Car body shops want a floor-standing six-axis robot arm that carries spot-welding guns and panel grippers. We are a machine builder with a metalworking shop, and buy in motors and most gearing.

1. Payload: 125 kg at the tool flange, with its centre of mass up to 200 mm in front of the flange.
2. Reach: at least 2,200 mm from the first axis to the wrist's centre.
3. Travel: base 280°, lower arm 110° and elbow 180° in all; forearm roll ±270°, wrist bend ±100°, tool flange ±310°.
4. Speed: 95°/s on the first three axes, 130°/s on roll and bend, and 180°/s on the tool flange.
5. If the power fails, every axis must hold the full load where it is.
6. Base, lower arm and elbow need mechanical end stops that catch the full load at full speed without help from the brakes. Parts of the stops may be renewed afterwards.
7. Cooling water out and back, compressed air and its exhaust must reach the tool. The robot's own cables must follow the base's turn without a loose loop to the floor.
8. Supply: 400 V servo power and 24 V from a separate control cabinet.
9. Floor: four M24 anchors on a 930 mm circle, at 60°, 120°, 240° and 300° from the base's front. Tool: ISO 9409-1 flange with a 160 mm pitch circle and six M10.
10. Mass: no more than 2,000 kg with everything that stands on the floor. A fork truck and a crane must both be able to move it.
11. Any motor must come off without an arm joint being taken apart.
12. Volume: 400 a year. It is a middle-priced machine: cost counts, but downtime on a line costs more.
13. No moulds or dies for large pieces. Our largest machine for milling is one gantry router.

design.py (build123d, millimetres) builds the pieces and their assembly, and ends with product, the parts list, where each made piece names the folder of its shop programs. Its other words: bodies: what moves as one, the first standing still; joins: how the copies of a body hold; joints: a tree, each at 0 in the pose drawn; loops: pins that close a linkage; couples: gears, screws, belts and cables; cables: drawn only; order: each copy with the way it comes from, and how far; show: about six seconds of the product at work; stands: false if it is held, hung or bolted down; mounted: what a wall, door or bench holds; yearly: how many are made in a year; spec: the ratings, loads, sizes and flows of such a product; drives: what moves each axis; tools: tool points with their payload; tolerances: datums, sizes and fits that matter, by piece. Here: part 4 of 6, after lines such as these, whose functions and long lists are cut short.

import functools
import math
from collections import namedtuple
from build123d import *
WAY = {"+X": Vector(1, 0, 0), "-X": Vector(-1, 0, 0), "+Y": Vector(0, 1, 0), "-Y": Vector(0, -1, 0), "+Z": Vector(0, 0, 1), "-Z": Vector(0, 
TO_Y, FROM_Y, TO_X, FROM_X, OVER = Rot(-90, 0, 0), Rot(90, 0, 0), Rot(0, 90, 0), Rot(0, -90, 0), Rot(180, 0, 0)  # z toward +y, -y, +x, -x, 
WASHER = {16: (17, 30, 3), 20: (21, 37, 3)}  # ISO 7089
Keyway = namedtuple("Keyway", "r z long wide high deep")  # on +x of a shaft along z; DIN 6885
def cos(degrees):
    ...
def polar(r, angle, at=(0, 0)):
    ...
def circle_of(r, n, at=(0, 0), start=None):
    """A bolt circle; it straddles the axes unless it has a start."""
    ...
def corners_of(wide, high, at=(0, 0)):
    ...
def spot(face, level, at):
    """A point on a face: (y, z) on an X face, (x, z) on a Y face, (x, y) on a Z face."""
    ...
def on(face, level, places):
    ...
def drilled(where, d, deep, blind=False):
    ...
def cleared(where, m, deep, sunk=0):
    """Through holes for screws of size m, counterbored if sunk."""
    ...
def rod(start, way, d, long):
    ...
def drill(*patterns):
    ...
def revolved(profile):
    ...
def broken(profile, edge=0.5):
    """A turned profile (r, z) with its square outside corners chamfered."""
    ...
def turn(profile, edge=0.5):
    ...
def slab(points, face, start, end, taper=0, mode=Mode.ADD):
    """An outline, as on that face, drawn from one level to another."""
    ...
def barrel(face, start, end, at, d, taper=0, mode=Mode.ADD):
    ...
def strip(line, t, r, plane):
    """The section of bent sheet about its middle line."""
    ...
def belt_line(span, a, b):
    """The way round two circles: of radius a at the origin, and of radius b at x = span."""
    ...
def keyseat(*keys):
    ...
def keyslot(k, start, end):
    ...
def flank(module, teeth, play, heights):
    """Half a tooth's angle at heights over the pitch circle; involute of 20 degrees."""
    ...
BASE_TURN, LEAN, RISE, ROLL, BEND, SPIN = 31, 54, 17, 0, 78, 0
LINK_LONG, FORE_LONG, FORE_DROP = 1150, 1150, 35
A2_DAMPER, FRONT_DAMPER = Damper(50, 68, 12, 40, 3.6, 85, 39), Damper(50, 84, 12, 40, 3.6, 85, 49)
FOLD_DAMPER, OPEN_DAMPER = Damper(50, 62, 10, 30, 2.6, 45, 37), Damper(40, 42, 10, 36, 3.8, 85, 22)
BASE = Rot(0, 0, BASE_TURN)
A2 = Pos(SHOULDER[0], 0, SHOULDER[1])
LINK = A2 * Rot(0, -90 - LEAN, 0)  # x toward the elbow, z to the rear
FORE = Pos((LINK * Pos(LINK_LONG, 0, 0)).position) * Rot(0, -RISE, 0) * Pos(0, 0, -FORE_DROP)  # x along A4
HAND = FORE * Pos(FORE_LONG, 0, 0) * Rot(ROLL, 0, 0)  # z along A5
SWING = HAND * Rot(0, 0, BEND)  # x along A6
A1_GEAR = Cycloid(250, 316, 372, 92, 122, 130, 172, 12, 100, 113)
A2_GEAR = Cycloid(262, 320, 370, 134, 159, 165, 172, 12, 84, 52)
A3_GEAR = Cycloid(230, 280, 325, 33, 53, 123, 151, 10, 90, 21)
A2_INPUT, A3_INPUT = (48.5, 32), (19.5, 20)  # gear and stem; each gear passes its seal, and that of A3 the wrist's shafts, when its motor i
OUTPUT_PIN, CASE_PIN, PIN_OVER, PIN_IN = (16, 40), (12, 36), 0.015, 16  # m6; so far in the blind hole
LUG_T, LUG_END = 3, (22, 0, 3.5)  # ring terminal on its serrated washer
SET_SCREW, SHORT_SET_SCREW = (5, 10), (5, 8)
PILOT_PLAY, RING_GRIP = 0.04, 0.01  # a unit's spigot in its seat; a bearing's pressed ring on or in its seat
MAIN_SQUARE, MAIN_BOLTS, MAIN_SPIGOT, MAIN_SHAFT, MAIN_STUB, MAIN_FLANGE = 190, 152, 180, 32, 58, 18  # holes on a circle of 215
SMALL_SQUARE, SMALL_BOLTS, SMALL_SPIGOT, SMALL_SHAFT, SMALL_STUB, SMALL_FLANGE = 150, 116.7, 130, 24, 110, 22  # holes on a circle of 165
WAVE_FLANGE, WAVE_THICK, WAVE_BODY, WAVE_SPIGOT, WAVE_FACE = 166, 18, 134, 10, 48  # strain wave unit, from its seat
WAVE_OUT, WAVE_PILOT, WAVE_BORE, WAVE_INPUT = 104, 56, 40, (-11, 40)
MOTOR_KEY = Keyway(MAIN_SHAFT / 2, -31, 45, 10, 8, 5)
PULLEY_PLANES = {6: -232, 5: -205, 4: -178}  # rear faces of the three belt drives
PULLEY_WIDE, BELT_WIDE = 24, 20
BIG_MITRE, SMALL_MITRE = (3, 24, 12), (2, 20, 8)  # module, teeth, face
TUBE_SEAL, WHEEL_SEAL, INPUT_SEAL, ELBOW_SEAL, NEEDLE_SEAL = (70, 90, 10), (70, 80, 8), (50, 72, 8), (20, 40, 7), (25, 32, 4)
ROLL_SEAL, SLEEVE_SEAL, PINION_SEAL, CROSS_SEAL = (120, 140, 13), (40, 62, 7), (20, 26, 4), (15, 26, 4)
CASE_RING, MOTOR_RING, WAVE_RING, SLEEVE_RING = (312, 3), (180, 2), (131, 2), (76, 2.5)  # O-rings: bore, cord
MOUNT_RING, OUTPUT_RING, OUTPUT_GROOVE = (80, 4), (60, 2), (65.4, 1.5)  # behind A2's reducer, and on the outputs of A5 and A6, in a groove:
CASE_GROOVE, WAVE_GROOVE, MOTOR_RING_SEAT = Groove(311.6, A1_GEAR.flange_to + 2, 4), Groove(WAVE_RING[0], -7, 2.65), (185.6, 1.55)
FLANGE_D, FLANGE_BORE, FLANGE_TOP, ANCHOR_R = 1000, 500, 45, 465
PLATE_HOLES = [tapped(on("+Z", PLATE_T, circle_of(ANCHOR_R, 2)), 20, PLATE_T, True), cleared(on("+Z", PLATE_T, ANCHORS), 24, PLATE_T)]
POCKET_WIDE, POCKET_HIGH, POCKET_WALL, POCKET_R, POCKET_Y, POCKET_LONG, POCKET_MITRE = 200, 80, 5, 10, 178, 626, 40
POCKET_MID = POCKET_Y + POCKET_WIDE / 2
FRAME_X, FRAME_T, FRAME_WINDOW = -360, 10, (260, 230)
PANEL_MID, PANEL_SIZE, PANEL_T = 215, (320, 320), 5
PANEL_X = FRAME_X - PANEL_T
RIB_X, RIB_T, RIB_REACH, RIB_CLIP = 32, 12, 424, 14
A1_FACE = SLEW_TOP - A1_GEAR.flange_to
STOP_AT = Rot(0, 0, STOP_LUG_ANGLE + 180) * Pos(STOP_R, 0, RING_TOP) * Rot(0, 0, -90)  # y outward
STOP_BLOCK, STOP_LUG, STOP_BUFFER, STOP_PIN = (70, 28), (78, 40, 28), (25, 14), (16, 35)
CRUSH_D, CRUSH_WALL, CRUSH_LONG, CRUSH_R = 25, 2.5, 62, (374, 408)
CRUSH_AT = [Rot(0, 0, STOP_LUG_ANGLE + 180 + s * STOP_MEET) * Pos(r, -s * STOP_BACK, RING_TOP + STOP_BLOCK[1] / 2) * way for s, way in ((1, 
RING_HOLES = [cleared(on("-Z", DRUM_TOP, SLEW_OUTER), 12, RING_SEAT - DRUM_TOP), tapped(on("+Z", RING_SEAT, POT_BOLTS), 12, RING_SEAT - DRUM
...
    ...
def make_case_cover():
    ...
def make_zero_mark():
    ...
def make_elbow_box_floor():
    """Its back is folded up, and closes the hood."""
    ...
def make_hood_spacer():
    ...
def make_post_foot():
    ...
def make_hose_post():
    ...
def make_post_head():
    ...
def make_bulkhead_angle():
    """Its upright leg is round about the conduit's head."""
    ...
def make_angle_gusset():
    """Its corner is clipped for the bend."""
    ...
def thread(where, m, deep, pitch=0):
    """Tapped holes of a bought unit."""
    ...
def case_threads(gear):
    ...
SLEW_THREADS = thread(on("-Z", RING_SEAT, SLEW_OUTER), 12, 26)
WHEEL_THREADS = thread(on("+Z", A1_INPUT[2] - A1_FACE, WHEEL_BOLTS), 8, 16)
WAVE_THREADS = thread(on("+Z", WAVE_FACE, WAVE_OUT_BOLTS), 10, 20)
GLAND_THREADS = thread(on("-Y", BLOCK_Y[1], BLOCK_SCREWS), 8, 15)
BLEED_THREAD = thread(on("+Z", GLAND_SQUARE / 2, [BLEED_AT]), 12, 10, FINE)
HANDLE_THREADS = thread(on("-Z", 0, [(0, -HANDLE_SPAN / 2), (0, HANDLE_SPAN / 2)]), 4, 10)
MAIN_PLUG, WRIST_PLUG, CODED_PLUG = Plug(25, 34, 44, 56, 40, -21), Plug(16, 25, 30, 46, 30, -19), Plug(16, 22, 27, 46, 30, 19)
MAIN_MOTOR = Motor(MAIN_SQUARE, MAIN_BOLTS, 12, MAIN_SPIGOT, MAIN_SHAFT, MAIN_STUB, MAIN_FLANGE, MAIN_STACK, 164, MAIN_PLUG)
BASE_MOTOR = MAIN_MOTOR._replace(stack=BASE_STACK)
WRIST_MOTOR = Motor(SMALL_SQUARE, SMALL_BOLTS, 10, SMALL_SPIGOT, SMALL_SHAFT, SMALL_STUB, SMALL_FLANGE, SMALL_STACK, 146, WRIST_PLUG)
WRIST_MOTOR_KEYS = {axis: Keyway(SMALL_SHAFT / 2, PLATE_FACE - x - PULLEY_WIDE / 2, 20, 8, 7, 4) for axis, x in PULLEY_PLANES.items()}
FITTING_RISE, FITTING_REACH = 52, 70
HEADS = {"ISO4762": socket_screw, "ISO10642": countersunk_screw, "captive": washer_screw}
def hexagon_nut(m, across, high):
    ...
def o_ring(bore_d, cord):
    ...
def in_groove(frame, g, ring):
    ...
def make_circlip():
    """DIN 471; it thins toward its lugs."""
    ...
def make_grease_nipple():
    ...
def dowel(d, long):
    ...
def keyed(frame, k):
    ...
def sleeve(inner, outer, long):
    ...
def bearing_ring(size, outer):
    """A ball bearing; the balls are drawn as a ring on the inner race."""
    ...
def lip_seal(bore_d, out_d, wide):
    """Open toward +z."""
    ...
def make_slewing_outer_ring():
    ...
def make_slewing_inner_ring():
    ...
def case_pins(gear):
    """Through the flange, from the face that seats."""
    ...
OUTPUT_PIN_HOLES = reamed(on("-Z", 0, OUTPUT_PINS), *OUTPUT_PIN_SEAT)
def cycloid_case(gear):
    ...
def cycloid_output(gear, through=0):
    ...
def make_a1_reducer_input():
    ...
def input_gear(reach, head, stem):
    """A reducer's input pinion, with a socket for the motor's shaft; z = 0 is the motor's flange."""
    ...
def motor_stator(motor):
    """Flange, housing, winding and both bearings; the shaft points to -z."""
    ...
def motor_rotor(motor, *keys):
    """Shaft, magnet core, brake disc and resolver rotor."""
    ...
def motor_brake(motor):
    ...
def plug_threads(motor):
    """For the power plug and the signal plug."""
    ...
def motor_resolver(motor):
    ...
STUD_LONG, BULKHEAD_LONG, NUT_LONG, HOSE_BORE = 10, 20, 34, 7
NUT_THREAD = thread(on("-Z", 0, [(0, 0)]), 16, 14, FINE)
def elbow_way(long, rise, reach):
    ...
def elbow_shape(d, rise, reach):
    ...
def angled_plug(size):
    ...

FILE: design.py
@functools.cache
def hose_elbow(long):
    with BuildPart() as fitting:
        elbow_shape(19, FITTING_RISE, FITTING_REACH)
        slab(circle_of(16, 6), "Z", 0, 12)
        slab(circle_of(13, 6, (0, FITTING_RISE)), "X", 20, 38)
        barrel("X", 44, FITTING_REACH, (0, FITTING_RISE), 22)
        barrel("Z", 0, -long, (0, 0), 16)
        elbow_way(long, FITTING_RISE, FITTING_REACH)
    return fitting.part


@functools.cache
def make_bulkhead_union():
    with BuildPart() as union:
        slab(circle_of(11 / cos(30), 6), "Z", 0, 8)
        barrel("Z", -BULKHEAD_LONG - 2, BULKHEAD_LONG, (0, 0), 16)
        Hole(HOSE_BORE / 2)
    return union.part


@functools.cache
def make_hose_nut():
    with BuildPart() as nut:
        slab(circle_of(11 / cos(30), 6), "Z", 0, 17)
        barrel("Z", 17, NUT_LONG, (0, 0), 13)
        Hole(HOSE_BORE / 2)
        drill(NUT_THREAD)
    return nut.part


UNION_REACH = 48


@functools.cache
def hose_union(long):
    """Straight, with a swivel nut and a crimped sleeve."""
    with BuildPart() as fitting:
        barrel("Z", -long, UNION_REACH, (0, 0), 16)
        for start, end in ((0, 8), (12, 26)):
            slab(circle_of(11 / cos(30), 6), "Z", start, end)
        barrel("Z", 30, UNION_REACH, (0, 0), 20)
        Hole(HOSE_BORE / 2)
    return fitting.part


AIR_RISER, AIR_RISE = (186, 46), 24


def make_air_valve():
    """Bulkhead elbow, stop valve and riser, piped together."""
    with BuildPart() as unit:
        elbow_shape(19, AIR_RISE, AIR_RISER[0] + 34)
        slab(circle_of(16, 6), "Z", 0, 12)
        barrel("Z", 0, -BULKHEAD_LONG, (0, 0), 16)
        for x in (22, 48, 122, 150, 204):
            slab(circle_of(13, 6, (0, AIR_RISE)), "X", x, x + 16)
        slab(corners_of(40, 26, (92, 0)), "Z", AIR_RISE - 13, AIR_RISE + 13)
        barrel("Y", 0, 26, (92, AIR_RISE), 12)
        barrel("Y", 26, 50, (92, AIR_RISE), 26)
        barrel("Y", 0, AIR_RISER[1], (AIR_RISER[0], AIR_RISE), 15)
    return unit.part


def pulley_r(teeth, pitch):
    return teeth * pitch / math.pi / 2 - {5: 0.57, 8: 0.69}[pitch]


def pulley_thread(teeth, pitch, wide):
    r = math.ceil(pulley_r(teeth, pitch))
    return thread(on("+Y", r, [(0, wide / 2)]), SET_SCREW[0], r)


@functools.cache
def pulley(teeth, pitch, wide, k=None, plain=False):
    """With round teeth and a set screw; keyed, or with a hexagon and a hub for a bearing. One pulley of each belt is plain: it has no flanges, and a lead-in over which the belt slides on."""
    r, flange = pulley_r(teeth, pitch), 0 if plain else 1.5
    rim = [(r - 2, 0), (r, 2), (r, wide)] if plain else [(r + 3, 0), (r + 3, flange), (r, flange), (r, wide - flange), (r + 3, wide - flange), (r + 3, wide)]
    with BuildPart() as wheel:
        turn([(0, 0), *rim, (0, wide)], 0.3)
        add([rod((*p, flange), WAY["+Z"], 0.62 * pitch, wide - 2 * flange) for p in circle_of(r - 0.12 * pitch, teeth, start=90)], mode=Mode.SUBTRACT)
        drill(pulley_thread(teeth, pitch, wide))
        if k:
            barrel("Z", 0, wide, (0, 0), 2 * k.r - 0.02 * (k in WRIST_MOTOR_KEYS.values()), mode=Mode.SUBTRACT)
            keyslot(k, 0, wide)
        else:
            barrel("Z", 0, -3, (0, 0), 24)
            barrel("Z", -3, -3 - HEX_BEARING[2], (0, 0), HEX_BEARING[0] + RING_GRIP)
            slab(circle_of((INNER_AF / 2 + 0.02) / cos(30), 6, start=0), "Z", -12, wide, mode=Mode.SUBTRACT)
    return wheel.part


@functools.cache
def belt(span, near_teeth, far_teeth, pitch, wide):
    """The back of a toothed belt round pulleys at the origin and at x = span; its teeth are left out"""
    def loop(out):
        return belt_line(span, pulley_r(near_teeth, pitch) + out, pulley_r(far_teeth, pitch) + out)
    with BuildPart() as band:
        extrude(Face(loop(0.33 * pitch), [loop(0.02)]), wide, dir=(0, 0, 1))
    return band.part


def make_cheek_belt():
    """Its back runs over the idler; the teeth are left out"""
    def loop(out):
        a, b, (x, y) = pulley_r(CROSS_TEETH, 5) + out, IDLER_D / 2 + 1.67 - out, IDLER_AT
        angle = math.degrees(math.asin((a + b) / math.hypot(x, y)) + math.atan2(y, x))
        p, q = [polar(a, angle - 90), polar(a, -angle - 90, (CROSS_X, 0))], [polar(b, 90 + s * angle, IDLER_AT) for s in (1, -1)]
        return Wire([Edge.make_line((CROSS_X, a), (0, a)), Edge.make_three_point_arc((0, a), (-a, 0), p[0]), Edge.make_line(p[0], q[0]), Edge.make_three_point_arc(q[0], (x, y + b), q[1]),
                     Edge.make_line(q[1], p[1]), Edge.make_three_point_arc(p[1], (CROSS_X + a, 0), (CROSS_X, a))])
    with BuildPart() as band:
        extrude(Face(loop(1.65), [loop(0.02)]), CHEEK_BELT, dir=(0, 0, 1))
    return band.part


def idler_race(play):
    return [(11 + play, 5), (11 + play, 10 - play), (14 + play, 10 - play), (14 + play, 26 + play), (11 + play, 26 + play)]


def make_idler_hub():
    with BuildPart() as hub:
        turn([(0, 0), (11, 0), *idler_race(0)[1:], (11, IDLER_HIGH), (0, IDLER_HIGH)], 0.3)
        drill(cleared(on("+Z", IDLER_HIGH, [(IDLER_THROW, 0)]), 6, IDLER_HIGH, 4))
    return hub.part


def make_idler_roller():
    race = idler_race(0.03)
    with BuildPart() as roller:
        add(revolved([*race, (race[0][0], IDLER_HIGH - 0.2), (IDLER_D / 2, IDLER_HIGH - 0.2), (IDLER_D / 2, race[0][1])]))
    return roller.part


def mitre_teeth(module, teeth, face, back):
    """A mitre gear's head, its apex at the origin and its hub toward +z."""
    r, c = module * teeth / 2, cos(45)
    heights, toe = [h * module for h in (-1.25, -0.5, 0.25, 1)], r - face * c
    half = [a / c for a in flank(module, teeth / c, 0.12 * module, heights)]
    rim = [Vector(*polar(r + h * c, 360 * k / teeth + s * a), r - h * c) for k in range(teeth) for s in (-1, 1) for h, a in list(zip(heights, half))[::-s]]
    add(Solid.make_loft([Wire.make_polygon([p * (z / p.Z) for p in rim]) for z in (0.4 * r, 1.4 * r)], True))
    add(revolved([(0, toe + 1.2 * module), (toe - 1.2 * module, toe + 1.2 * module), (toe + 1.3 * module, toe - 1.3 * module), (r + 1.3 * module, r - 1.3 * module), (2 * r - back, back), (0, back)]), mode=Mode.INTERSECT)


BIG_BACK, SMALL_BACK, NEST = -WAVE_INPUT[0] + A5_SEAT - 22, 24, (32, 46)
MITRE_THREAD = thread(on("+Y", 12, [(0, 33)]), SHORT_SET_SCREW[0], 7)
CROWN_KEY = Keyway(20, BIG_BACK + 19, 20, 10, 6, 3)


def make_a5_bevel_pinion():
    """It holds the A6 pinion's bearings and seal, and slides on the middle shaft's key."""
    nest, seal, (socket, end) = NEST[0] / 2 - 0.01, NEST[1] + PINION_SEAL[2], (FORE_LONG - MIDDLE_X[1] - 2, 140)
    with BuildPart() as gear:
        mitre_teeth(*BIG_MITRE, BIG_BACK)
        add(revolved([(0, BIG_BACK), (23, BIG_BACK), (23, 47), (20.01, 47), (20.01, end - 2), (19, end), (0, end)]))
        add(revolved([(0, 0), (nest, 0), (nest, NEST[1]), (PINION_SEAL[1] / 2, NEST[1]), (PINION_SEAL[1] / 2, seal), (11.5, seal), (11.5, socket), (12.5, socket), (12.5, end - 2), (14, end), (0, end)]), mode=Mode.SUBTRACT)
        keyslot(MIDDLE_KEYS[1], socket + 2, end)
    return gear.part


def make_a5_bevel_wheel():
    with BuildPart() as gear:
        mitre_teeth(*BIG_MITRE, BIG_BACK)
        barrel("Z", BIG_BACK, BIG_BACK + 38, (0, 0), WAVE_BORE + 0.02)
        keyseat(CROWN_KEY)
    return gear.part


def make_a6_bevel_pinion():
    """The inner shaft plugs into its blind hexagon."""
    end = NEST[1] + 6
    with BuildPart() as gear:
        mitre_teeth(*SMALL_MITRE, SMALL_BACK)
        add(revolved([(0, SMALL_BACK), (12, SMALL_BACK), (12, NEST[1] - 14), (10.005, NEST[1] - 14), (10.005, end - 1), (9.5, end), (0, end)]))
        slab(circle_of((INNER_AF / 2 + 0.02) / cos(30), 6, start=0), "Z", FORE_LONG - INNER_X[1] - 2, end, mode=Mode.SUBTRACT)
        add(revolved([(0, end - 3), (5.5, end - 3), (8, end), (0, end)]), mode=Mode.SUBTRACT)
    return gear.part


@functools.cache
def make_mitre_gear():
    with BuildPart() as gear:
        mitre_teeth(*SMALL_MITRE, SMALL_BACK)
        barrel("Z", SMALL_BACK, 42, (0, 0), 24)
        barrel("Z", 0, 42, (0, 0), 12, mode=Mode.SUBTRACT)
        keyslot(CROSS_KEYS[1], 0, 42)
        drill(MITRE_THREAD)
    return gear.part


def eye(d):
    barrel("Y", -EYE_WIDE / 2, EYE_WIDE / 2, (0, 0), d)


def make_cylinder_barrel():
    with BuildPart() as cylinder:
        eye(EYE_D)
        slab([(0, -22), (76, -26), (76, 26), (0, 22)], "Y", -18, 18)
        barrel("X", BARREL_END, GLAND_X[0], (0, 0), CYLINDER_D)
        slab([(*p, 4) for p in corners_of(GLAND_SQUARE, GLAND_SQUARE)], "X", *GLAND_X)
        barrel("X", GLAND_X[1], GLAND_X[1] + 10, (0, 0), 56)
        barrel("X", *BORE_X, (0, 0), CYLINDER_BORE, mode=Mode.SUBTRACT)
        barrel("X", GLAND_X[0], GLAND_X[1] + 10, (0, 0), ROD_D + 0.06, mode=Mode.SUBTRACT)
        barrel("Y", -EYE_WIDE, EYE_WIDE, (0, 0), PIN_D, mode=Mode.SUBTRACT)
        barrel("Y", BLOCK_Y[1], -25, (BLOCK_MID, VESSEL_AT[1]), 10, mode=Mode.SUBTRACT)
        barrel("X", GLAND_X[0], BLOCK_MID + 4, (-24, VESSEL_AT[1]), 6, mode=Mode.SUBTRACT)
        drill(GLAND_THREADS, BLEED_THREAD, drilled(on("+Z", GLAND_SQUARE / 2, [BLEED_AT]), 4, 18))
    return cylinder.part


def make_piston_rod():
    with BuildPart() as piston:
        eye(ROD_EYE_D)
        barrel("X", -ROD_LONG, -20, (0, 0), ROD_D - 0.02)
        barrel("X", -ROD_LONG, PISTON_LONG - ROD_LONG, (0, 0), CYLINDER_BORE - 0.08)
        barrel("Y", -EYE_WIDE, EYE_WIDE, (0, 0), LEVER_SEAT[0], mode=Mode.SUBTRACT)
    return piston.part


def make_rod_boot():
    start, r, tip, folds = GLAND_X[1], BOOT_D / 2, BOOT_TIP_D / 2, 8
    step = (BOOT_END - start - 12) / folds
    zigzag = [((r if x < BOOT_STEP else tip) - 7 * (k % 2), x) for k in range(2 * folds + 1) for x in [start + 10 + k * step / 2]]
    inside = [(ROD_D / 2 + 0.2, BOOT_END), (ROD_D / 2 + 0.2, BOOT_END - 3), (ROD_D / 2 + 2, BOOT_END - 3), (ROD_D / 2 + 2, BOOT_STEP - 4), (27.3, BOOT_STEP - 10), (27.3, start)]
    with BuildPart() as boot:
        add(TO_X * revolved([(r, start), *zigzag, (tip - 4, BOOT_END), *inside]))
    return boot.part


def make_accumulator():
    (rear, front), r, end = VESSEL_X, VESSEL_D / 2, BLOCK_X[0]
    with BuildPart() as vessel:
        add(revolved([(0, rear), (r, rear, 72), (r, 96), (r + 1, 97), (r + 1, 101), (r, 102), (r, front, 66), (19, front), (19, end), (VESSEL_PORT / 2, end), (VESSEL_PORT / 2, end + PORT_LONG), (0, end + PORT_LONG)]))
        slab(circle_of(24, 6), "Z", end - 16, end)
        add(revolved([(0, rear + 8), (r - 8, rear + 8, 64), (r - 8, front - 8, 58), (6, front - 8), (6, end + PORT_LONG), (0, end + PORT_LONG)]), mode=Mode.SUBTRACT)
    return vessel.part


@functools.cache
def make_screw_plug():
    with BuildPart() as plug:
        turn([(0, -10), (6, -10), (6, 0), (9, 0), (9, 4), (0, 4)])
        slab(circle_of(3.5, 6), "Z", 4, -2, mode=Mode.SUBTRACT)
    return plug.part


def make_bleed_valve():
    """It stands at the oil's highest point; its neck swivels, and is capped."""
    with BuildPart() as valve:
        turn([(0, -10), (6, -10), (6, 0), (9, 0), (9, 28), (0, 28)])
        slab(circle_of(9.5 / cos(30), 6), "Z", 2, 20)
        add(Pos(0, 0, 24) * Rot(0, 24, 0) * revolved(broken([(0, 0), (5, 0), (5, 10), (6.5, 10), (6.5, 52), (0, 52)], 1)))
    return valve.part


SWITCH_OUTLET = (-24, 0, 38)

def make_pressure_switch():
    """With an angled plug."""
    with BuildPart() as switch:
        turn([(0, -10), (6, -10), (6, 0), (11, 0), (11, 48), (0, 48)], 1)
        slab(circle_of(12 / cos(30), 6), "Z", 0, 12)
        barrel("X", 0, SWITCH_OUTLET[0], SWITCH_OUTLET[1:], 14)
    return switch.part


def make_pressure_gauge():
    with BuildPart() as gauge:
        barrel("Z", -10, 16, (0, 0), 12)
        slab(corners_of(17, 17), "Z", 0, 11)
        barrel("X", 10, -15, (0, 33), 40)
        barrel("X", -13, -15, (0, 33), 35, mode=Mode.SUBTRACT)
    return gauge.part


@functools.cache
def make_a1_buffer():
    """Its shank is pushed into a crush tube."""
    (d, long), r = STOP_BUFFER, CRUSH_D / 2 - CRUSH_WALL + 0.3
    with BuildPart() as buffer:
        turn([(0, -12), (r, -12), (r, 0), (d / 2, 0), (d / 2, long), (0, long)], 1)
    return buffer.part


@functools.cache
def crash_damper(size):
    """A steel tube between a foot with a stud and a vented head, whose polyurethane face takes a slow touch."""
    r, tube, foot, head = size.d / 2, size.tube / 2, 3, size.long - 5
    with BuildPart() as damper:
        turn([(0, -10), (size.m / 2, -10), (size.m / 2, 0), (r, 0), (r, foot), (tube, foot), (tube, head), (r, head), (r, size.long), (0, size.long)])
        barrel("Z", foot, head, (0, 0), size.tube - 2 * size.wall, mode=Mode.SUBTRACT)
        barrel("Z", head, size.long, (0, 0), 6, mode=Mode.SUBTRACT)
    return damper.part


@functools.cache
def make_eye_bolt():
    with BuildPart() as bolt:
        turn([(0, -18), (10, -18), (10, 0), (20, 0), (20, 8), (11, 16), (0, 16)])
        with Locations(Pos(0, 0, 38) * FROM_Y):
            Torus(28, 8)
    return bolt.part


@functools.cache
def core_cap(hole_d, d):
    with BuildPart() as cap:
        add(revolved([(hole_d / 2 - 3, -10), (hole_d / 2 - 1, -10), (hole_d / 2 + 1.2, -7), (hole_d / 2 + 1.2, 0), (d / 2, 0), (d / 2, 1.5), (d / 2 - 6, 3.5), (0, 5), (0, 2), (hole_d / 2 - 3, 0)]))
    return cap.part


@functools.cache
def make_harness_bush():
    with BuildPart() as bush:
        turn([(21, -36), (BUNDLE_HOLE / 2 + 0.7, -36), (BUNDLE_HOLE / 2 + 0.7, 0), (30, 0), (30, 24), (23, 24), (21, 18)], 1)
    return bush.part


def make_box_sleeve():
    with BuildPart() as bush:
        turn([(21, -14), (BUNDLE_HOLE / 2 + 0.7, -14), (BUNDLE_HOLE / 2 + 0.7, 0), (35, 0), (35, 5), (30, 7), (30, BOX_SLEEVE), (23, BOX_SLEEVE), (21, BOX_SLEEVE - 6)], 1)
    return bush.part


@functools.cache
def make_bush_clamp():
    """A band with its worm; it draws the sleeve tight on the harness."""
    with BuildPart() as band:
        barrel("Z", 0, 9, (0, 0), 61.2)
        barrel("Y", -11, 11, (33.5, 4.5), 8)
        Hole(29.7)
    return band.part


GUIDE_LONG = 64


@functools.cache
def make_guide_bush():
    r = BUNDLE_HOLE / 2 + 0.02
    with BuildPart() as bush:
        add(revolved([(22, 4), (23.5, 0), (r - 0.5, 0), (r, 2), (r, GUIDE_LONG), (23.5, GUIDE_LONG), (22, GUIDE_LONG - 4)]))
    return bush.part


@functools.cache
def make_tube_bush():
    r, seat = HARNESS_D / 2, TUBE_D / 2 - TUBE_WALL + 0.02
    with BuildPart() as bush:
        add(revolved([(r, -10), (seat - 0.5, -10), (seat, -9), (seat, 0), (r + 7, 0), (r + 7, 6), (r, 6, 5)]))
    return bush.part


@functools.cache
def make_harness_clamp():
    """Two lined shells on a stud; the harness runs along x."""
    r = HARNESS_D / 2
    with BuildPart() as clamp:
        barrel("Z", -12, HANGER_REACH, (0, 0), 10)
        barrel("Z", HANGER_REACH - r - 16, HANGER_REACH, (0, 0), 16)
        barrel("X", -12, 12, (0, HANGER_REACH), HARNESS_D + 8)
        slab(corners_of(20, HARNESS_D + 34), "Z", HANGER_REACH - 4, HANGER_REACH + 4)
        for side in (-1, 1):
            barrel("Z", HANGER_REACH, HANGER_REACH + 9, (0, side * (r + 11)), 10)
        barrel("X", -12, 12, (0, HANGER_REACH), HARNESS_D, mode=Mode.SUBTRACT)
    return clamp.part


def make_box_gasket():
    with BuildPart() as gasket:
        slab(box_plan(), "Z", -BOX_DEEP, GASKET_T - BOX_DEEP)
        slab(box_plan(BOX_T), "Z", -BOX_DEEP, 0, mode=Mode.SUBTRACT)
    return gasket.part


def make_entry_seal():
    """A rubber plate in the panel's window, which grips each cable."""
    window = lambda more: [(*p, 12 + more) for p in corners_of(PANEL_WAY[0] + 2 * more, PANEL_WAY[1] + 2 * more, (-PANEL_WAY_Y, 0))]
    front, back = -BOX_DEEP, -BOX_DEEP - PANEL_T
    ways = [*((POWER_WAYS[axis], d) for axis, d in POWER_D.items()), *(((SIGNAL_WAY, row), SIGNAL_D) for row in BOARD_ROWS), (EARTH_WAY, EARTH_D), (SWITCH_WAY, SWITCH_D)]
    with BuildPart() as seal:
        slab(window(0), "Z", back, front)
        slab(window(2), "Z", front, front + 2)
        slab(window(2), "Z", back, back - 2)
        for at, d in ways:
            barrel("Z", back - 2, front + 2, at, d, mode=Mode.SUBTRACT)
    return seal.part


def grommet(hole_d, t):
    r = hole_d / 2
    half = [(r, t / 2), (r + 4, t / 2), (r + 4, t / 2 + 3, 1.4), (r - 4, t / 2 + 3, 2.5)]
    with BuildPart() as ring:
        add(revolved(half + [(p[0], -p[1], *p[2:]) for p in half[::-1]]))
    return ring.part


@functools.cache
def make_tool_socket():
    with BuildPart() as socket:
        slab([(*p, 12) for p in corners_of(*SOCKET_PLATE)], "Z", 0, 14)
        turn([(0, 14), (37, 14), (37, 34), (31, 34), (31, 28), (28, 28), (28, 38), (0, 38)], 1)
        drill(cleared(on("+Z", 14, SOCKET_SCREWS), 8, 14), drilled(on("+Z", 38, circle_of(13, 4)), 8, 20), drilled(on("+Z", 14, [(0, -47), (0, 47)]), 9, 8))
    return socket.part


def latching_connector(size):
    """A rectangular connector with its cover and two latches."""
    wide, long, high = size
    upright = long > wide
    with BuildPart() as plug:
        slab([(*p, 3) for p in corners_of(*((wide, long + 24) if upright else (wide + 24, long)))], "Z", 0, 5)
        slab([(*p, 5) for p in corners_of(wide - 4, long - 4)], "Z", 5, high - 10)
        slab([(*p, 6) for p in corners_of(wide, long)], "Z", high - 10, high, 8)
        for s in (-1, 1):
            slab(corners_of(*((wide + 6, 14) if upright else (14, long + 6)), (0, s * (long / 2 - 16)) if upright else (s * (wide / 2 - 16), 0)), "Z", 10, high - 6)
        slab(corners_of(*(v - 2 for v in insert_window(size))), "Z", 0, -4)
        drill(cleared(on("+Z", 5, PLUG_SCREWS(size, (0, 0))), 4, 5))
    return plug.part


def make_box_handle():
    with BuildPart() as handle:
        extrude(strip([(-HANDLE_SPAN / 2, 0), (-HANDLE_SPAN / 2, 28), (HANDLE_SPAN / 2, 28), (HANDLE_SPAN / 2, 0)], 8, 8, Plane.YZ.offset(-4)), 8, dir=(1, 0, 0))
        drill(HANDLE_THREADS)
    return handle.part


SADDLE_SIZE, SADDLE_R, SADDLE_FLOOR, LATCH_Z = (124, 32, 46), 51, 18, 36


def make_hose_saddle():
    """The shell that takes the conduit's lower clamp, with the catch for its latch."""
    long, wide, high = SADDLE_SIZE
    with BuildPart() as saddle:
        slab([(*p, 3) for p in corners_of(long, high, (0, high / 2))], "Y", -wide / 2, wide / 2)
        barrel("Y", -wide, wide, (0, SADDLE_FLOOR + SADDLE_R), 2 * SADDLE_R, mode=Mode.SUBTRACT)
        slab([(long / 2 - 10, high - 14), (long / 2 + 12, high - 8, 4), (long / 2 + 12, high + 12, 4), (long / 2 - 10, high + 4)], "Y", -9, 9)
        barrel("Y", -wide / 2 + 2, wide / 2 - 2, (long / 2 + 4, high + 2), 8)
        drill(cleared(on("+Z", 30, [(-SADDLE_SPAN / 2, 0), (SADDLE_SPAN / 2, 0)]), 6, 30, 20))
    return saddle.part


def make_saddle_latch():
    """The toggle's lever with its wire bail, hanging open."""
    root = -SADDLE_SIZE[0] / 2
    with BuildPart() as latch:
        slab([(root, LATCH_Z - 7), (root, LATCH_Z + 7), (root - 22, LATCH_Z + 5), (root - 58, LATCH_Z + 2), (root - 58, LATCH_Z - 2), (root - 22, LATCH_Z - 5)], "Y", -5, 5)
        barrel("Y", -8, 8, (root - 15, LATCH_Z), 7)
        with BuildLine(Plane.XY.offset(LATCH_Z)) as bail:
            FilletPolyline((root - 15, -2), (root - 20, -34), (root - 70, -46), (root - 50, -2), radius=9)
        with BuildSketch(Plane(bail.line @ 0, z_dir=bail.line % 0)):
            Circle(1.5)
        sweep(path=bail.line)
    return latch.part


CONDUIT_D, CLAMP_LONG, CONDUIT_START = 76, 124, (0, 0, -20)


@functools.cache
def make_conduit_clamp():
    r, half = CONDUIT_D / 2, CLAMP_LONG / 2
    side = [(r + 9, 8), (r + 13, 8), (r + 13, 24), (r + 9, 24), (r + 9, 38), (r + 21, half - 2), (r + 21, half), (r + 17, half), (r + 4, 40), (r, 20)]
    with BuildPart() as clamp:
        add(revolved(side + [(x, -z) for x, z in side[::-1]]))
        for z in (-26, 8):
            slab([(r + 8, -20), (r + 26, -20, 3), (r + 26, 20, 3), (r + 8, 20)], "Z", z, z + 18)
        slab(corners_of(4, 52, (r + 28, 0)), "Z", -44, 30)
    return clamp.part


HEAD_D, HEAD_LONG, HEAD_GRIP, HEAD_THREADS = 100, 110, (-42, -66), thread(on("+Z", 0, HEAD_BOLTS), 5, 12)


def make_conduit_head():
    """A split sleeve round the unions' nuts, a ring with its latch that grips the conduit, and a trumpet; z = 0 is the bulkhead."""
    r, body, (front, rear) = CONDUIT_D / 2, HEAD_D / 2, HEAD_GRIP
    ring = [(body, front + 4), (body + 4, front + 4), (body + 4, front - 6), (body, front - 6), (body, rear + 10), (body + 4, rear + 10), (body + 4, rear), (r + 7, rear)]
    with BuildPart() as head:
        add(revolved([(r + 2, 0), (body, 0), *ring, (r + 7, rear - 16, 30), (r + 19, 2 - HEAD_LONG), (r + 19, -HEAD_LONG), (r + 16, -HEAD_LONG), (r, rear - 10, 40), (r, front), (r + 2, front)]))
        for side in (-1, 1):
            slab(corners_of(1.5, 3, (8, side * body)), "Z", 0, front + 4, mode=Mode.SUBTRACT)
        slab([(*p, 2) for p in corners_of(26, 14, (-4, -body - 3))], "Z", front + 2, front - 8)
        slab([(*p, 2) for p in corners_of(14, 10, (-4, -body - 3))], "Z", front - 8, rear - 2)
        drill(HEAD_THREADS)
    return head.part


# ---------------------------------------------------------------- places


def mouths(h):
    return [Plane(p, z_dir=h.out).location * Pos(0, 0, -h.sink_deep) for p in h.points]


A1_UNIT = Pos(0, 0, A1_FACE)
A2_UNIT = A2 * Pos(0, A2_FACE, 0) * TO_Y
A3_UNIT = FORE * Pos(0, A3_FACE, FORE_DROP) * TO_Y
MOUNT_AT = A2_UNIT * Pos(0, 0, A2_GEAR.flange_to)
TRUNNION_AT = A2 * Pos(0, TRUNNION_FACE, 0) * FROM_Y
MAIN_MOTORS = {1: Pos(*MOTOR1_AT, MOTOR1_FACE) * Rot(0, 0, 180), 2: MOUNT_AT * Pos(0, 0, MOUNT_T) * Rot(0, 0, 180), 3: FORE * Pos(0, MOTOR3_FACE, FORE_DROP) * TO_Y * Rot(0, 0, -90)}
REAR_MOTORS = {axis: FORE * Pos(PLATE_FACE, *WRIST_MOTORS[axis]) * FROM_X * Rot(0, 0, turned) for axis, turned in ((4, 0), (5, 0), (6, 180))}
ROTOR1 = MAIN_MOTORS[1] * Rot(0, 0, MOTOR1_ANGLE - 90 + 180 / PINION_TEETH)
WHEEL_TURN = Rot(0, 0, MOTOR1_ANGLE)
SHAFTS = FORE * TO_X  # z along A4
HAND_SHAFTS = FORE * Rot(ROLL, 0, 0) * TO_X
BAND_AT, NECK_AT = SHAFTS * Pos(0, 0, FORE_END), SHAFTS * Pos(0, 0, NECK_FROM)
A4_UNIT, A5_UNIT, A6_UNIT = BAND_AT * Pos(0, 0, BAND_WALL), HAND * Pos(0, 0, A5_SEAT), SWING * Pos(A6_SEAT, 0, 0) * TO_X
A4_OUT, A5_OUT, A6_OUT = A4_UNIT * Rot(0, 0, ROLL), A5_UNIT * Rot(0, 0, BEND), A6_UNIT * Rot(0, 0, SPIN)
ROLL_AT = A4_OUT * Pos(0, 0, WAVE_FACE)
PINIONS = HAND * TO_X * OVER  # apex at the wrist's centre, hubs toward the forearm
CROWN = HAND * Rot(0, 0, 180 / BIG_MITRE[1])
CROSS = [frame * Rot(0, 0, 180 / SMALL_MITRE[1]) for frame in (HAND, SWING * Pos(CROSS_X, 0, 0))]
KEEPERS, IDLER = [frame * Pos(0, 0, JOURNAL_END) * OVER for frame in (HAND, SWING * Pos(CROSS_X, 0, 0))], SWING * Pos(*IDLER_AT, JOURNAL_END) * OVER
MITRES = [CROSS[0] * OVER, CROSS[1] * OVER, SWING * Pos(CROSS_X, 0, 0) * TO_X]
PINS = [Pos(PIVOT[0], REAR_WEB[0], PIVOT[1]) * FROM_Y, LINK * Pos(LEVER_AT[0], LUG_FACE, LEVER_AT[1]) * TO_Y]
BOX = BASE * BOX_AT
PANEL = BASE * Pos(PANEL_X, 0, 0) * Plane((0, 0, 0), x_dir=(0, -1, 0), z_dir=(-1, 0, 0)).location
BOARD = PANEL * Pos(-BOARD_MID[0], BOARD_MID[1], BOARD_LIFT)
HOOD = FORE * HOOD_AT
SADDLE = Pos(SADDLE_AT[0], BRACKET_BACK - BRACKET_T, SADDLE_AT[1]) * FROM_Y * Rot(0, 0, SADDLE_TILT)
PORT_FACE = SERVICE_FACE - SERVICE_T - STRIP_T
PORT_AT = [Pos(x, PORT_FACE, z) * FROM_Y * Rot(0, 0, turned) for (x, z), turned in zip(PORTS, (-14, -32, -48, -4))]
INLET_AT = [BASE * Pos(spot("+Y", POCKET_Y, at)) * TO_Y for at in INLETS]
HOSE_NUTS = [*(at * Pos(0, 0, -FRAME_T) * OVER for at in INLET_AT), *(Pos(spot("+Y", SERVICE_FACE, at)) * TO_Y for at in PORTS),
             *(FORE * POST_TOP * BULKHEAD_AT * Pos(*at) * OVER for at in UNION_PLACES)]
SERVICE_PLUG_AT = Pos(spot("-Y", SERVICE_FACE - SERVICE_T, SERVICE_PLUG)) * FROM_Y
TOOL_PORT_AT = [TOOL * block * Pos(p) * TO_X * Rot(0, 0, turned) for block, turns in zip(HOSE_BLOCKS, ((-90, -128), (0, 0))) for p, turned in zip(HOSE_BLOCK_HOLES[0].points, turns)]
MOTORS = {1: BASE_MOTOR, 2: MAIN_MOTOR, 3: MAIN_MOTOR, 4: WRIST_MOTOR, 5: WRIST_MOTOR, 6: WRIST_MOTOR}
PLUGS = {axis: [frame * Pos(h.points[0]) * TO_X for h in plug_threads(MOTORS[axis])] for axis, frame in {**MAIN_MOTORS, **REAR_MOTORS}.items()}
BUSHES = [LINK * Pos(249, *FOOT_GLAND) * FROM_X, FORE * TOWER_TOP * Pos(*HOOD_INLET) * OVER]
GUIDES = [Pos(*BUNDLE_AT, 648), LINK * Pos(908, *HEAD_GLAND) * TO_X]
TUBE_ENDS = [Pos(0, 0, POT_FLOOR) * OVER, Pos(0, 0, TUBE_TOP)]
HANGER_AT = [BASE * Pos(POT_HOLES[2].points[0]) * Rot(0, 0, HANGERS[0][1]) * OVER, Pos(HANGER_HOLE.points[0]) * Rot(0, 0, HANGERS[1][1])]
SWITCH_AT, GAUGE_AT = (BALANCER * Pos(p) * TO_X for p in BLOCK_HOLES[4].points)
NIPPLES = [frame * mouths(h)[0] for frame, h in ((Pos(), GREASE_INLET), (NECK_AT, NECK_HOLES[1]), (SWING, CAP_HOLES[3]))]
FRONT_BUFFER_AT, FOLD_BUFFER_AT, OPEN_BUFFER_AT = mouths(LEDGE_HOLE)[0], *(LINK * mouths(h)[0] for h in STOP_HOLES)
LOWER_CLAMP = Pos(372, -520, 482) * Rot(0, 0, 4) * Rot(0, -14, 0) * TO_X
ANGLE, BULKHEAD = FORE * POST_TOP, FORE * POST_TOP * BULKHEAD_AT
UNION_AT = [BULKHEAD * Pos(*at, ANGLE_T) for at in UNION_PLACES]
COLLAR_AT = [HAND * COLLAR * Rot(0, 0, a) for a in (0, 180)]

Screws = namedtuple("Screws", "body frame holes grip long kind", defaults=("ISO4762",))
SCREWS = {
    "Floor screw": Screws("base", BASE, PLATE_HOLES[0], 23, 45),
    "Pot screw": Screws("base", BASE, RING_HOLES[1], 18, 40),
    "Stop block screw": Screws("base", BASE, RING_HOLES[2], 15, 35),
    "Outer ring screw": Screws("base", BASE, SLEW_THREADS, 27, 50),
    "A1 output screw": Screws("base", BASE * A1_UNIT, case_threads(A1_GEAR), 24, 50),
    "Panel screw": Screws("base", BASE, FRAME_HOLES[0], PANEL_T, 16),
    "Box screw": Screws("base", BASE, PANEL_HOLES[1], BOX_DEEP, 75),
    "Board screw": Screws("base", BASE, PANEL_HOLES[2], BOARD_LIFT + BOARD_T, 16),
    "Connector screw": Screws("base", BOX, BOX_HOLES[1]._replace(tap=4), 5, 16),
    "Tool connector screw": Screws("base", BASE, PANEL_HOLES[3], 5, 10),
    "Handle screw": Screws("base", BOX * Pos(*HANDLE_AT), HANDLE_THREADS, BOX_T, 12),
    "Base earth screw": Screws("base", BASE, PANEL_HOLES[5], LUG_T, 8),
    "Column earth screw": Screws("column", Pos(), COLUMN_HOLES[13], LUG_T, 16),
    "Link earth screw": Screws("link arm", LINK, LINK_HOLES[9], LUG_T, 16),
    "Forearm earth screw": Screws("forearm", FORE * TOWER_TOP, FLOOR_HOLES[2], LUG_T, 8),
    "Wheel screw": Screws("A1 wheel", WHEEL_TURN * A1_UNIT, WHEEL_THREADS, 12, 25),
    "Inner ring screw": Screws("column", Pos(), COLUMN_HOLES[0], 23, 40),
    "A1 case screw": Screws("column", Pos(), COLUMN_HOLES[1], 30, 50),
    "A1 motor screw": Screws("column", Pos(), COLUMN_HOLES[2], MAIN_FLANGE, 35),
    "Trunnion screw": Screws("column", Pos(), COLUMN_HOLES[3], 6.5, 25),
    "Pinch screw": Screws("column", Pos(), PINCH_HOLES[1], EAR_TOP - SPLIT_Z + SPLIT_WIDE / 2, 65),
    "A2 case screw": Screws("column", Pos(), COLUMN_HOLES[4], 45, 65),
    "Rear pin screw": Screws("column", Pos(), COLUMN_HOLES[6], PIN_LONG, 130),
    "Service plate screw": Screws("column", Pos(), COLUMN_HOLES[7], SERVICE_T, 16),
    "Socket plate screw": Screws("column", Pos(), COLUMN_HOLES[14], SERVICE_T, 16),
    "Service connector screw": Screws("column", Pos(), SOCKET_HOLES[1], 5, 10),
    "Bracket screw": Screws("column", Pos(), COLUMN_HOLES[8], BRACKET_T + SERVICE_T, 25),
    "Saddle screw": Screws("column", Pos(), BRACKET_HOLES[1], 10, 16),
    "Stop lug screw": Screws("column", STOP_LUG_AT, STOP_LUG_HOLES[0], 25, 50),
    "Buffer block screw": Screws("column", BUFFER_AT, BUFFER_HOLES[0], 40, 60),
    "A2 motor screw": Screws("column", MOUNT_AT, MOUNT_HOLES[1], MAIN_FLANGE, 35),
    "End block screw": Screws("cylinder", BALANCER, GLAND_THREADS, 107, 120),
    "Guard screw": Screws("cylinder", BALANCER, BLOCK_HOLES[3], GUARD_T, 16, "ISO10642"),
    "A2 output screw": Screws("link arm", LINK * Pos(0, A2_FACE, 0) * TO_Y, case_threads(A2_GEAR), 29, 50),
    "A3 output screw": Screws("link arm", LINK * Pos(LINK_LONG, A3_FACE, 0) * TO_Y, case_threads(A3_GEAR), 28, 50),
    "Clamp ring screw": Screws("link arm", LINK, LINK_HOLES[10], CLAMP_FLOOR - LINK_BACK, 16, "ISO10642"),

    "Disc screw": Screws("link arm", LINK, LINK_HOLES[2], DISC_T, 12),
    "Socket screw": Screws("link arm", LINK, LINK_HOLES[5], 14, 30),
    "A3 case screw": Screws("forearm", FORE, FORE_HOLES[0], 20, 40),
    "A3 motor screw": Screws("forearm", FORE, FORE_HOLES[1], MAIN_FLANGE, 40),
    "Neck screw": Screws("forearm", FORE, FORE_HOLES[2], BAND_LONG + NECK_FLANGE, 120, "captive"),
    "Motor plate screw": Screws("forearm", FORE, FORE_HOLES[3], 20, 40),
    "Box floor screw": Screws("forearm", FORE, FORE_HOLES[4], FLOOR_T, 20),
    "Front mark screw": Screws("forearm", FORE, FORE_HOLES[5], 3.5, 16),
    "Rear mark screw": Screws("forearm", FORE, FORE_HOLES[6], 3.5, 16),
    "Case cover screw": Screws("forearm", FORE, FORE_HOLES[7], CASE_COVER_T, 10),
    "Hood screw": Screws("forearm", FORE * TOWER_TOP, FLOOR_HOLES[1], HOOD_HIGH, 110),
    "Box socket screw": Screws("forearm", HOOD, HOOD_HOLES[1]._replace(tap=8), 14, 25),
    "Post screw": Screws("forearm", FORE, PAD_HOLES, POST_FOOT_T, 30),
    "Angle screw": Screws("forearm", ANGLE, POST_HEAD_HOLES, ANGLE_T, 16),
    "Conduit head screw": Screws("forearm", BULKHEAD, HEAD_THREADS, ANGLE_T, 16),
    **{f"A{axis} motor screw": Screws("forearm", FORE, holes, SMALL_FLANGE, 40, "captive") for axis, holes in zip(WRIST_MOTORS, MOTOR_PLATE_HOLES[1:])},
    "A4 case screw": Screws("forearm", BAND_AT, BAND_HOLES[1], WAVE_THICK, 35),
    "A4 output screw": Screws("hand", A4_OUT, WAVE_THREADS, 14, 30),
    "Hand screw": Screws("hand", ROLL_AT, ROLL_HOLES[1], HAND_FLANGE, 25, "captive"),
    "A5 case screw": Screws("hand", HAND, HAND_HOLES[0], WAVE_THICK, 35),
    "Hand keeper screw": Screws("hand", HAND, HAND_HOLES[3], KEEPER_T, 12, "ISO10642"),
    "Swing keeper screw": Screws("swing", SWING, SWING_HOLES[4], KEEPER_T, 12, "ISO10642"),
    "Idler screw": Screws("swing", SWING, SWING_HOLES[5], IDLER_HIGH - 4, 40),
    "A5 output screw": Screws("swing", A5_OUT, WAVE_THREADS, 12, 30, "captive"),
    "A6 case screw": Screws("swing", SWING, SWING_HOLES[0], WAVE_THICK, 35),
    "Cap screw": Screws("swing", SWING, SWING_HOLES[1], 26, 50, "captive"),
    "Belt cover screw": Screws("swing", SWING, SWING_HOLES[3], 4, 16),
    "A6 output screw": Screws("flange", A6_OUT, WAVE_THREADS, TOOL_FLOOR - TOOL_HOLES[0].sink_deep, 25),
    "Tool plate screw": Screws("flange", TOOL, TOOL_HOLES[1], ADAPTER_T - ADAPTER_HOLES[0].sink_deep, 30),
    "Hose block screw": Screws("flange", TOOL, ADAPTER_HOLES[4], HOSE_BLOCK[2], 50),
}


def screws(name):
    s = SCREWS[name]
    return [s.frame * Plane(p + s.holes.out * s.grip, z_dir=s.holes.out).location * HEADS[s.kind](s.holes.tap, s.long) for p in s.holes.points]


def washers(name):
    s = SCREWS[name]
    size = WASHER[s.holes.tap]
    return [s.frame * Plane(p + s.holes.out * (s.grip - size[2]), z_dir=s.holes.out).location * sleeve(*size) for p in s.holes.points]


def pins(frame, holes, size, sunk):
    """So far in these holes, and with the rest in the piece that lies on them."""
    return [frame * at * Pos(0, 0, -sunk) * dowel(size[0] + PIN_OVER, size[1]) for at in mouths(holes)]


EARTH_LUGS = [s.frame * Plane(s.holes.points[0], x_dir=WAY[way], z_dir=s.holes.out).location
              for name, way in (("Base", "+Z"), ("Column", "+X"), ("Link", "+X"), ("Forearm", "-Y")) for s in [SCREWS[f"{name} earth screw"]]]
SUPPORT_AT = A2 * Pos(0, SUPPORT_FACE, 0) * TO_Y
ROLL_BEARING_AT = NECK_AT * Pos(0, 0, ROLL_SEAT)
MIDDLE_BEARING_AT = ROLL_AT * Pos(0, 0, MIDDLE_SEAT[1] - MIDDLE_BEARING[2])
SWING_BEARING_AT = HAND * Pos(0, 0, CHEEK_TOP - SWING_BEARING[2])
SHAFT_BEARINGS = [SHAFTS * Pos(0, 0, CASE_FLOOR), *(HAND * TO_X * Pos(0, 0, x) for x in SLEEVE_SEATS)]
HEX_BEARINGS = [SHAFTS * Pos(0, 0, FORE_REAR - HEX_BEARING[2]), *(PINIONS * Pos(0, 0, NEST[1] - k * HEX_BEARING[2]) for k in (1, 2))]
CROSS_BEARINGS = [frame * Pos(0, 0, z) for frame in CROSS for z in (JOURNAL_END, CROSS_SEAT - CROSS_BEARING[2])]
BELT_AT = {axis: SHAFTS * Pos(0, 0, PULLEY_PLANES[axis] + (PULLEY_WIDE - BELT_WIDE) / 2) * Rot(0, 0, BELTS[axis][1] + 90) for axis in BELTS}
MOTOR_PULLEY_AT = {axis: REAR_MOTORS[axis] * Pos(0, 0, WRIST_MOTOR_KEYS[axis].z - PULLEY_WIDE / 2) for axis in BELTS}
SET_SCREWS = [*(at * Pos(0, SMALL_SHAFT / 2, PULLEY_WIDE / 2) for at in MOTOR_PULLEY_AT.values()),  # their tips
              *(at * Pos(0, r, PULLEY_PLANES[axis] + PULLEY_WIDE / 2) for at, r, axis in ((SHAFTS, OUTER_SEAT, 4), (HAND_SHAFTS, MIDDLE_KEYS[0].r + 0.01, 5), (HAND_SHAFTS, INNER_AF / 2, 6))),
              *(at * Pos(0, CROSS_SHAFT[1][0], CROSS_PULLEY[0] + CROSS_WIDE / 2) for at in CROSS)]
SHORT_SET_SCREWS = [ROTOR1 * Pos(0, MAIN_SHAFT / 2, PINION_HOLE.points[0].Z), *(at * Pos(0, CROSS_KEYS[1].r + 0.005, MITRE_THREAD.points[0].Z) for at in MITRES)]

if __name__ == "__main__":
    assembly = Compound(children=[
        BASE * make_floor_plate(),  # Floor plate-1
        BASE * make_base_flange(),  # Base flange-1
        BASE * make_drum(),  # Drum-1
        *[BASE * Rot(0, 0, a) * Pos(0, POCKET_MID, FLANGE_TOP + POCKET_HIGH / 2) * make_fork_pocket() for a in (0, 180)],  # Fork pocket
        BASE * make_panel_frame(),  # Panel frame-1
        *[BASE * Pos(RIB_X, 0, 0) * Rot(0, 0, a) * make_base_rib() for a in (0, 180)],  # Base rib
        BASE * make_top_plate(),  # Top plate-1
        BASE * make_reducer_pot(),  # Reducer pot-1
        make_cable_tube(),  # Cable tube-1
        *[at * make_tube_bush() for at in TUBE_ENDS],  # Tube bush
        *[at * make_harness_clamp() for at in HANGER_AT],  # Harness clamp
        BASE * make_fitting_shim(),  # Fitting shim-1
        BASE * STOP_AT * make_stop_block(),  # Stop block-1
        *[BASE * at * make_crush_tube() for at in CRUSH_AT],  # Crush tube
        *[BASE * at * Pos(0, 0, CRUSH_LONG) * make_a1_buffer() for at in CRUSH_AT],  # A1 buffer
        *[at * Pos(0, 0, -STOP_PIN[1] / 2) * dowel(STOP_PIN[0] + PIN_OVER, STOP_PIN[1]) for at in (BASE * STOP_AT, STOP_LUG_AT * OVER, BUFFER_AT * Pos(*BUFFER_PIN))],  # Stop pin
        BASE * make_panel(),  # Panel-1
        BOX * make_connector_box(),  # Connector box-1
        BOX * make_box_gasket(),  # Box gasket-1
        BOX * make_entry_seal(),  # Entry seal-1
        *[BOX * Pos(*at, -BOX_DEEP) * make_box_spacer() for at in BOX_SCREWS],  # Box spacer
        *[BOX * Pos(p) * Pos(0, 0, -BOX_T) * OVER * hexagon_nut(4, 7, 3.2) for p in BOX_HOLES[1].points],  # Connector nut
        BOARD * make_junction_board(),  # Junction board-1
        *[BOARD * Pos(*at, -BOARD_LIFT) * sleeve(3.2, 6, BOARD_LIFT) for at in BOARD_SCREWS],  # Board spacer
        BOX * Pos(*POWER_AT) * latching_connector(POWER_PLUG),  # Motor connector-1
        BOX * Pos(*SIGNAL_AT) * latching_connector(SIGNAL_PLUG),  # Signal connector-1
        PANEL * Pos(-AUX_AT[0], AUX_AT[1]) * latching_connector(AUX_PLUG),  # Tool connector-1
        BOX * Pos(*HANDLE_AT) * make_box_handle(),  # Box handle-1
        BASE * Rot(0, 0, -126) * Pos(0, 0, 252) * make_base_name_plate(),  # Base name plate-1
        BASE * make_slewing_outer_ring(),  # Slewing ring outer-1
        make_slewing_inner_ring(),  # Slewing ring inner-1
        A1_UNIT * cycloid_case(A1_GEAR),  # A1 reducer case-1
        in_groove(A1_UNIT, CASE_GROOVE, CASE_RING),  # Case O-ring-1
        BASE * A1_UNIT * cycloid_output(A1_GEAR, TUBE_D + 2),  # A1 reducer output-1
        WHEEL_TURN * A1_UNIT * make_a1_reducer_input(),  # A1 reducer input-1
        WHEEL_TURN * make_centre_wheel(),  # Centre wheel-1
        Pos(0, 0, A1_INPUT[2] + 3) * lip_seal(*WHEEL_SEAL),  # Wheel seal-1
        ROTOR1 * make_pinion(),  # Pinion-1
        make_column(),  # Column-1
        Pos(0, 0, 538) * OVER * lip_seal(*TUBE_SEAL),  # Tube seal-1
        Pos(*MOTOR1_AT, MOTOR1_FACE - MOTOR_RING_SEAT[1] / 2) * o_ring(*MOTOR_RING),  # Motor O-ring-1
        *[at * make_grease_nipple() for at in NIPPLES],  # Grease nipple
        STOP_LUG_AT * make_stop_lug(),  # Stop lug-1
        BUFFER_AT * make_buffer_block(),  # Buffer block-1
        BUFFER_AT * Pos(BUFFER_HOLES[1].points[0]) * FROM_Y * crash_damper(A2_DAMPER),  # A2 buffer-1
        FRONT_BUFFER_AT * crash_damper(FRONT_DAMPER),  # Front buffer-1
        FOLD_BUFFER_AT * crash_damper(FOLD_DAMPER),  # Fold buffer-1
        OPEN_BUFFER_AT * crash_damper(OPEN_DAMPER),  # Open buffer-1
        *[Pos(p) * Pos(0, 0, -h.sink_deep) * Rot(0, 0, -12) * make_eye_bolt() for h in (COLUMN_HOLES[9], COLUMN_HOLES[15]) for p in h.points],  # Eye bolt
        make_service_plate(),  # Service plate-1
        make_socket_plate(),  # Socket plate-1
        make_water_strip(),  # Water strip-1
        make_air_strip(),  # Air strip-1
        make_cable_bracket(),  # Cable bracket-1
        SADDLE * make_hose_saddle(),  # Hose saddle-1
        SADDLE * make_saddle_latch(),  # Saddle latch-1
        make_column_name_plate(),  # Column name plate-1
        PORT_AT[3] * make_air_valve(),  # Air valve-1
        *[at * hose_elbow(BULKHEAD_LONG) for at in PORT_AT[:3]],  # Bulkhead elbow
        *[at * make_bulkhead_union() for at in INLET_AT],  # Bulkhead union
        *[at * make_hose_nut() for at in HOSE_NUTS],  # Hose nut
        *[at * hose_elbow(STUD_LONG) for at in TOOL_PORT_AT[:2]],  # Hose fitting
        *[at * hose_union(STUD_LONG) for at in TOOL_PORT_AT[2:]],  # Hose stud
        SERVICE_PLUG_AT * latching_connector(AUX_PLUG),  # Tool connector-2
        FORE * TOWER_TOP * Pos(spot("+Y", FLOOR_BACK, HOOD_OUTLET)) * TO_Y * grommet(GROMMET_HOLE, FLOOR_T),  # Box grommet-1
        LOWER_CLAMP * make_conduit_clamp(),  # Conduit clamp-1
        FORE * POST_AT * make_post_foot(),  # Post foot-1
        FORE * POST_AT * Pos(0, 0, POST_FOOT_T) * make_hose_post(),  # Hose post-1
        ANGLE * make_post_head(),  # Post head-1
        ANGLE * make_bulkhead_angle(),  # Bulkhead angle-1
        *[ANGLE * Pos(ANGLE_X[1], s * (ANGLE_WIDE / 2 - GUSSET_T), ANGLE_T) * make_angle_gusset() for s in (-1, 1)],  # Angle gusset
        BULKHEAD * make_conduit_head(),  # Conduit head-1
        *[at * hose_union(ANGLE_T + 13) for at in UNION_AT],  # Hose union
        MAIN_MOTORS[1] * motor_stator(BASE_MOTOR),  # Base motor stator-1
        ROTOR1 * motor_rotor(BASE_MOTOR, MOTOR_KEY),  # Base motor rotor-1
        MAIN_MOTORS[1] * motor_brake(BASE_MOTOR),  # Base motor brake-1
        MAIN_MOTORS[1] * motor_resolver(BASE_MOTOR),  # Base motor resolver-1
        *[MAIN_MOTORS[axis] * motor_stator(MAIN_MOTOR) for axis in (2, 3)],  # Main motor stator
        *[MAIN_MOTORS[axis] * motor_rotor(MAIN_MOTOR, MOTOR_KEY) for axis in (2, 3)],  # Main motor rotor
        *[MAIN_MOTORS[axis] * motor_brake(MAIN_MOTOR) for axis in (2, 3)],  # Main motor brake
        *[MAIN_MOTORS[axis] * motor_resolver(MAIN_MOTOR) for axis in (2, 3)],  # Main motor resolver
        *[keyed(at, MOTOR_KEY) for at in (ROTOR1, MAIN_MOTORS[2], MAIN_MOTORS[3])],  # Main motor key
        *[PLUGS[axis][0] * angled_plug(MAIN_PLUG) for axis in MAIN_MOTORS],  # Main motor plug
        *[PLUGS[axis][0] * angled_plug(WRIST_PLUG) for axis in REAR_MOTORS],  # Motor plug
        *[PLUGS[axis][1] * angled_plug(CODED_PLUG) for axis in MOTORS],  # Signal plug
        TRUNNION_AT * make_trunnion(),  # Trunnion-1
        SUPPORT_AT * bearing_ring(SUPPORT_BEARING, False),  # Support bearing inner-1
        SUPPORT_AT * bearing_ring(SUPPORT_BEARING, True),  # Support bearing outer-1
        LINK * Pos(0, SUPPORT_FACE, 0) * FROM_Y * make_clamp_ring(),  # Clamp ring-1

        *[pin for axis in ("A2", "A3") for pin in pins(SCREWS[f"{axis} output screw"].frame, OUTPUT_PIN_HOLES, OUTPUT_PIN, PIN_IN)],  # Output pin
        *[pin for at, gear in ((A2_UNIT, A2_GEAR), (A3_UNIT, A3_GEAR)) for pin in pins(at, case_pins(gear), CASE_PIN, CASE_PIN[1] - PIN_IN)],  # Case pin
        A2_UNIT * cycloid_case(A2_GEAR),  # A2 reducer case-1
        SCREWS["A2 output screw"].frame * cycloid_output(A2_GEAR),  # A2 reducer output-1
        MAIN_MOTORS[2] * input_gear(A2_GEAR.flange_to + MOUNT_T, *A2_INPUT),  # A2 reducer input-1
        MOUNT_AT * make_motor_flange(),  # Motor flange-1
        MOUNT_AT * Pos(0, 0, 22) * OVER * lip_seal(*INPUT_SEAL),  # Input seal-1
        MOUNT_AT * Pos(0, 0, MOUNT_SPIGOT + MOUNT_RING_HIGH / 2) * o_ring(*MOUNT_RING),  # Flange O-ring-1
        PINS[0] * make_balancer_pin(),  # Balancer pin-1
        PINS[1] * make_rod_pin(),  # Rod pin-1
        PINS[1] * sleeve(*THRUST_RING),  # Thrust ring-1
        PINS[1] * Pos(0, 0, CLIP_GROOVE.start + 0.05) * make_circlip(),  # Circlip-1
        BALANCER * make_cylinder_barrel(),  # Cylinder barrel-1
        BALANCER * Pos(BALANCER_LONG, 0, 0) * make_piston_rod(),  # Piston rod-1
        BALANCER * make_rod_boot(),  # Rod boot-1
        BALANCER * make_end_block(),  # End block-1
        BALANCER * Pos(0, *VESSEL_AT) * TO_X * make_accumulator(),  # Accumulator-1
        BALANCER * make_guard(),  # Guard-1
        BALANCER * Pos(BLOCK_HOLES[2].points[0]) * FROM_Y * make_screw_plug(),  # Fill valve-1
        BALANCER * mouths(BLOCK_HOLES[5])[0] * make_screw_plug(),  # Drain valve-1
        BALANCER * Pos(BLEED_THREAD.points[0]) * make_bleed_valve(),  # Bleed valve-1
        SWITCH_AT * make_pressure_switch(),  # Pressure switch-1
        GAUGE_AT * make_pressure_gauge(),  # Pressure gauge-1
        BALANCER * Pos(spot("+Y", BLOCK_Y[1] - O_RING_GROOVE[1] / 2, OIL_WAY)) * TO_Y * o_ring(*O_RING),  # Port O-ring-1
        Pos(spot("-Y", PORT_FACE, SPARE_PORT)) * FROM_Y * make_screw_plug(),  # Screw plug-1
        HAND * OIL_PLUG * make_screw_plug(),  # Screw plug-2
        PANEL * Pos(*PANEL_GLAND) * make_screw_plug(),  # Screw plug-3
        mouths(GREASE_OUTLET)[0] * make_screw_plug(),  # Screw plug-4
        SWING * mouths(SWING_HOLES[6])[0] * make_screw_plug(),  # Screw plug-5
        LINK * make_link_arm(),  # Link arm-1
        LINK * make_direction_plate(),  # Direction plate-1
        LINK * make_disc_cover(),  # Disc cover-1
        *[LINK * at * core_cap(CAP_HOLE, CAP_D) for at in LINK_CAPS],  # Link arm cap
        LINK * Pos(SOCKET_AT[0], LINK_FACE, SOCKET_AT[1]) * FROM_Y * make_tool_socket(),  # Tool socket-1
        HOOD * HOOD_FRONT * make_tool_socket(),  # Tool socket-2
        *[HOOD * HOOD_FRONT * Pos(*at, -HOOD_T) * OVER * hexagon_nut(8, 13, 6.8) for at in SOCKET_SCREWS],  # Socket nut
        BUSHES[0] * make_harness_bush(),  # Harness bush-1
        BUSHES[1] * make_box_sleeve(),  # Box sleeve-1
        *[at * Pos(0, 0, z) * Rot(0, 0, turned) * make_bush_clamp() for at, z, turned in zip(BUSHES, (10, 12), (90, 180))],  # Bush clamp
        *[at * make_guide_bush() for at in GUIDES],  # Guide bush
        A3_UNIT * cycloid_case(A3_GEAR),  # A3 reducer case-1
        SCREWS["A3 output screw"].frame * cycloid_output(A3_GEAR),  # A3 reducer output-1
        MAIN_MOTORS[3] * input_gear(MOTOR3_FACE - A3_FACE, *A3_INPUT),  # A3 reducer input-1
        A3_UNIT * Pos(0, 0, A3_GEAR.long) * OVER * lip_seal(*ELBOW_SEAL),  # Elbow seal-1
        FORE * make_forearm(),  # Forearm-1
        *[FORE * at * core_cap(FORE_CAP_HOLE, FORE_CAP_D) for at in FORE_CAPS],  # Forearm cap
        *[FORE * at * make_zero_mark() for at in MARKS],  # Zero mark
        *[FORE * at * Pos(*MARK_PINS[0], -MARK_DOWEL[1] / 2) * dowel(*MARK_DOWEL) for at in MARKS],  # Mark dowel
        FORE * make_case_cover(),  # Case cover-1
        FORE * TOWER_TOP * make_elbow_box_floor(),  # Elbow box floor-1
        *[FORE * TOWER_TOP * Pos(*at, FLOOR_T) * make_hood_spacer() for at in HOOD_SCREWS],  # Hood spacer
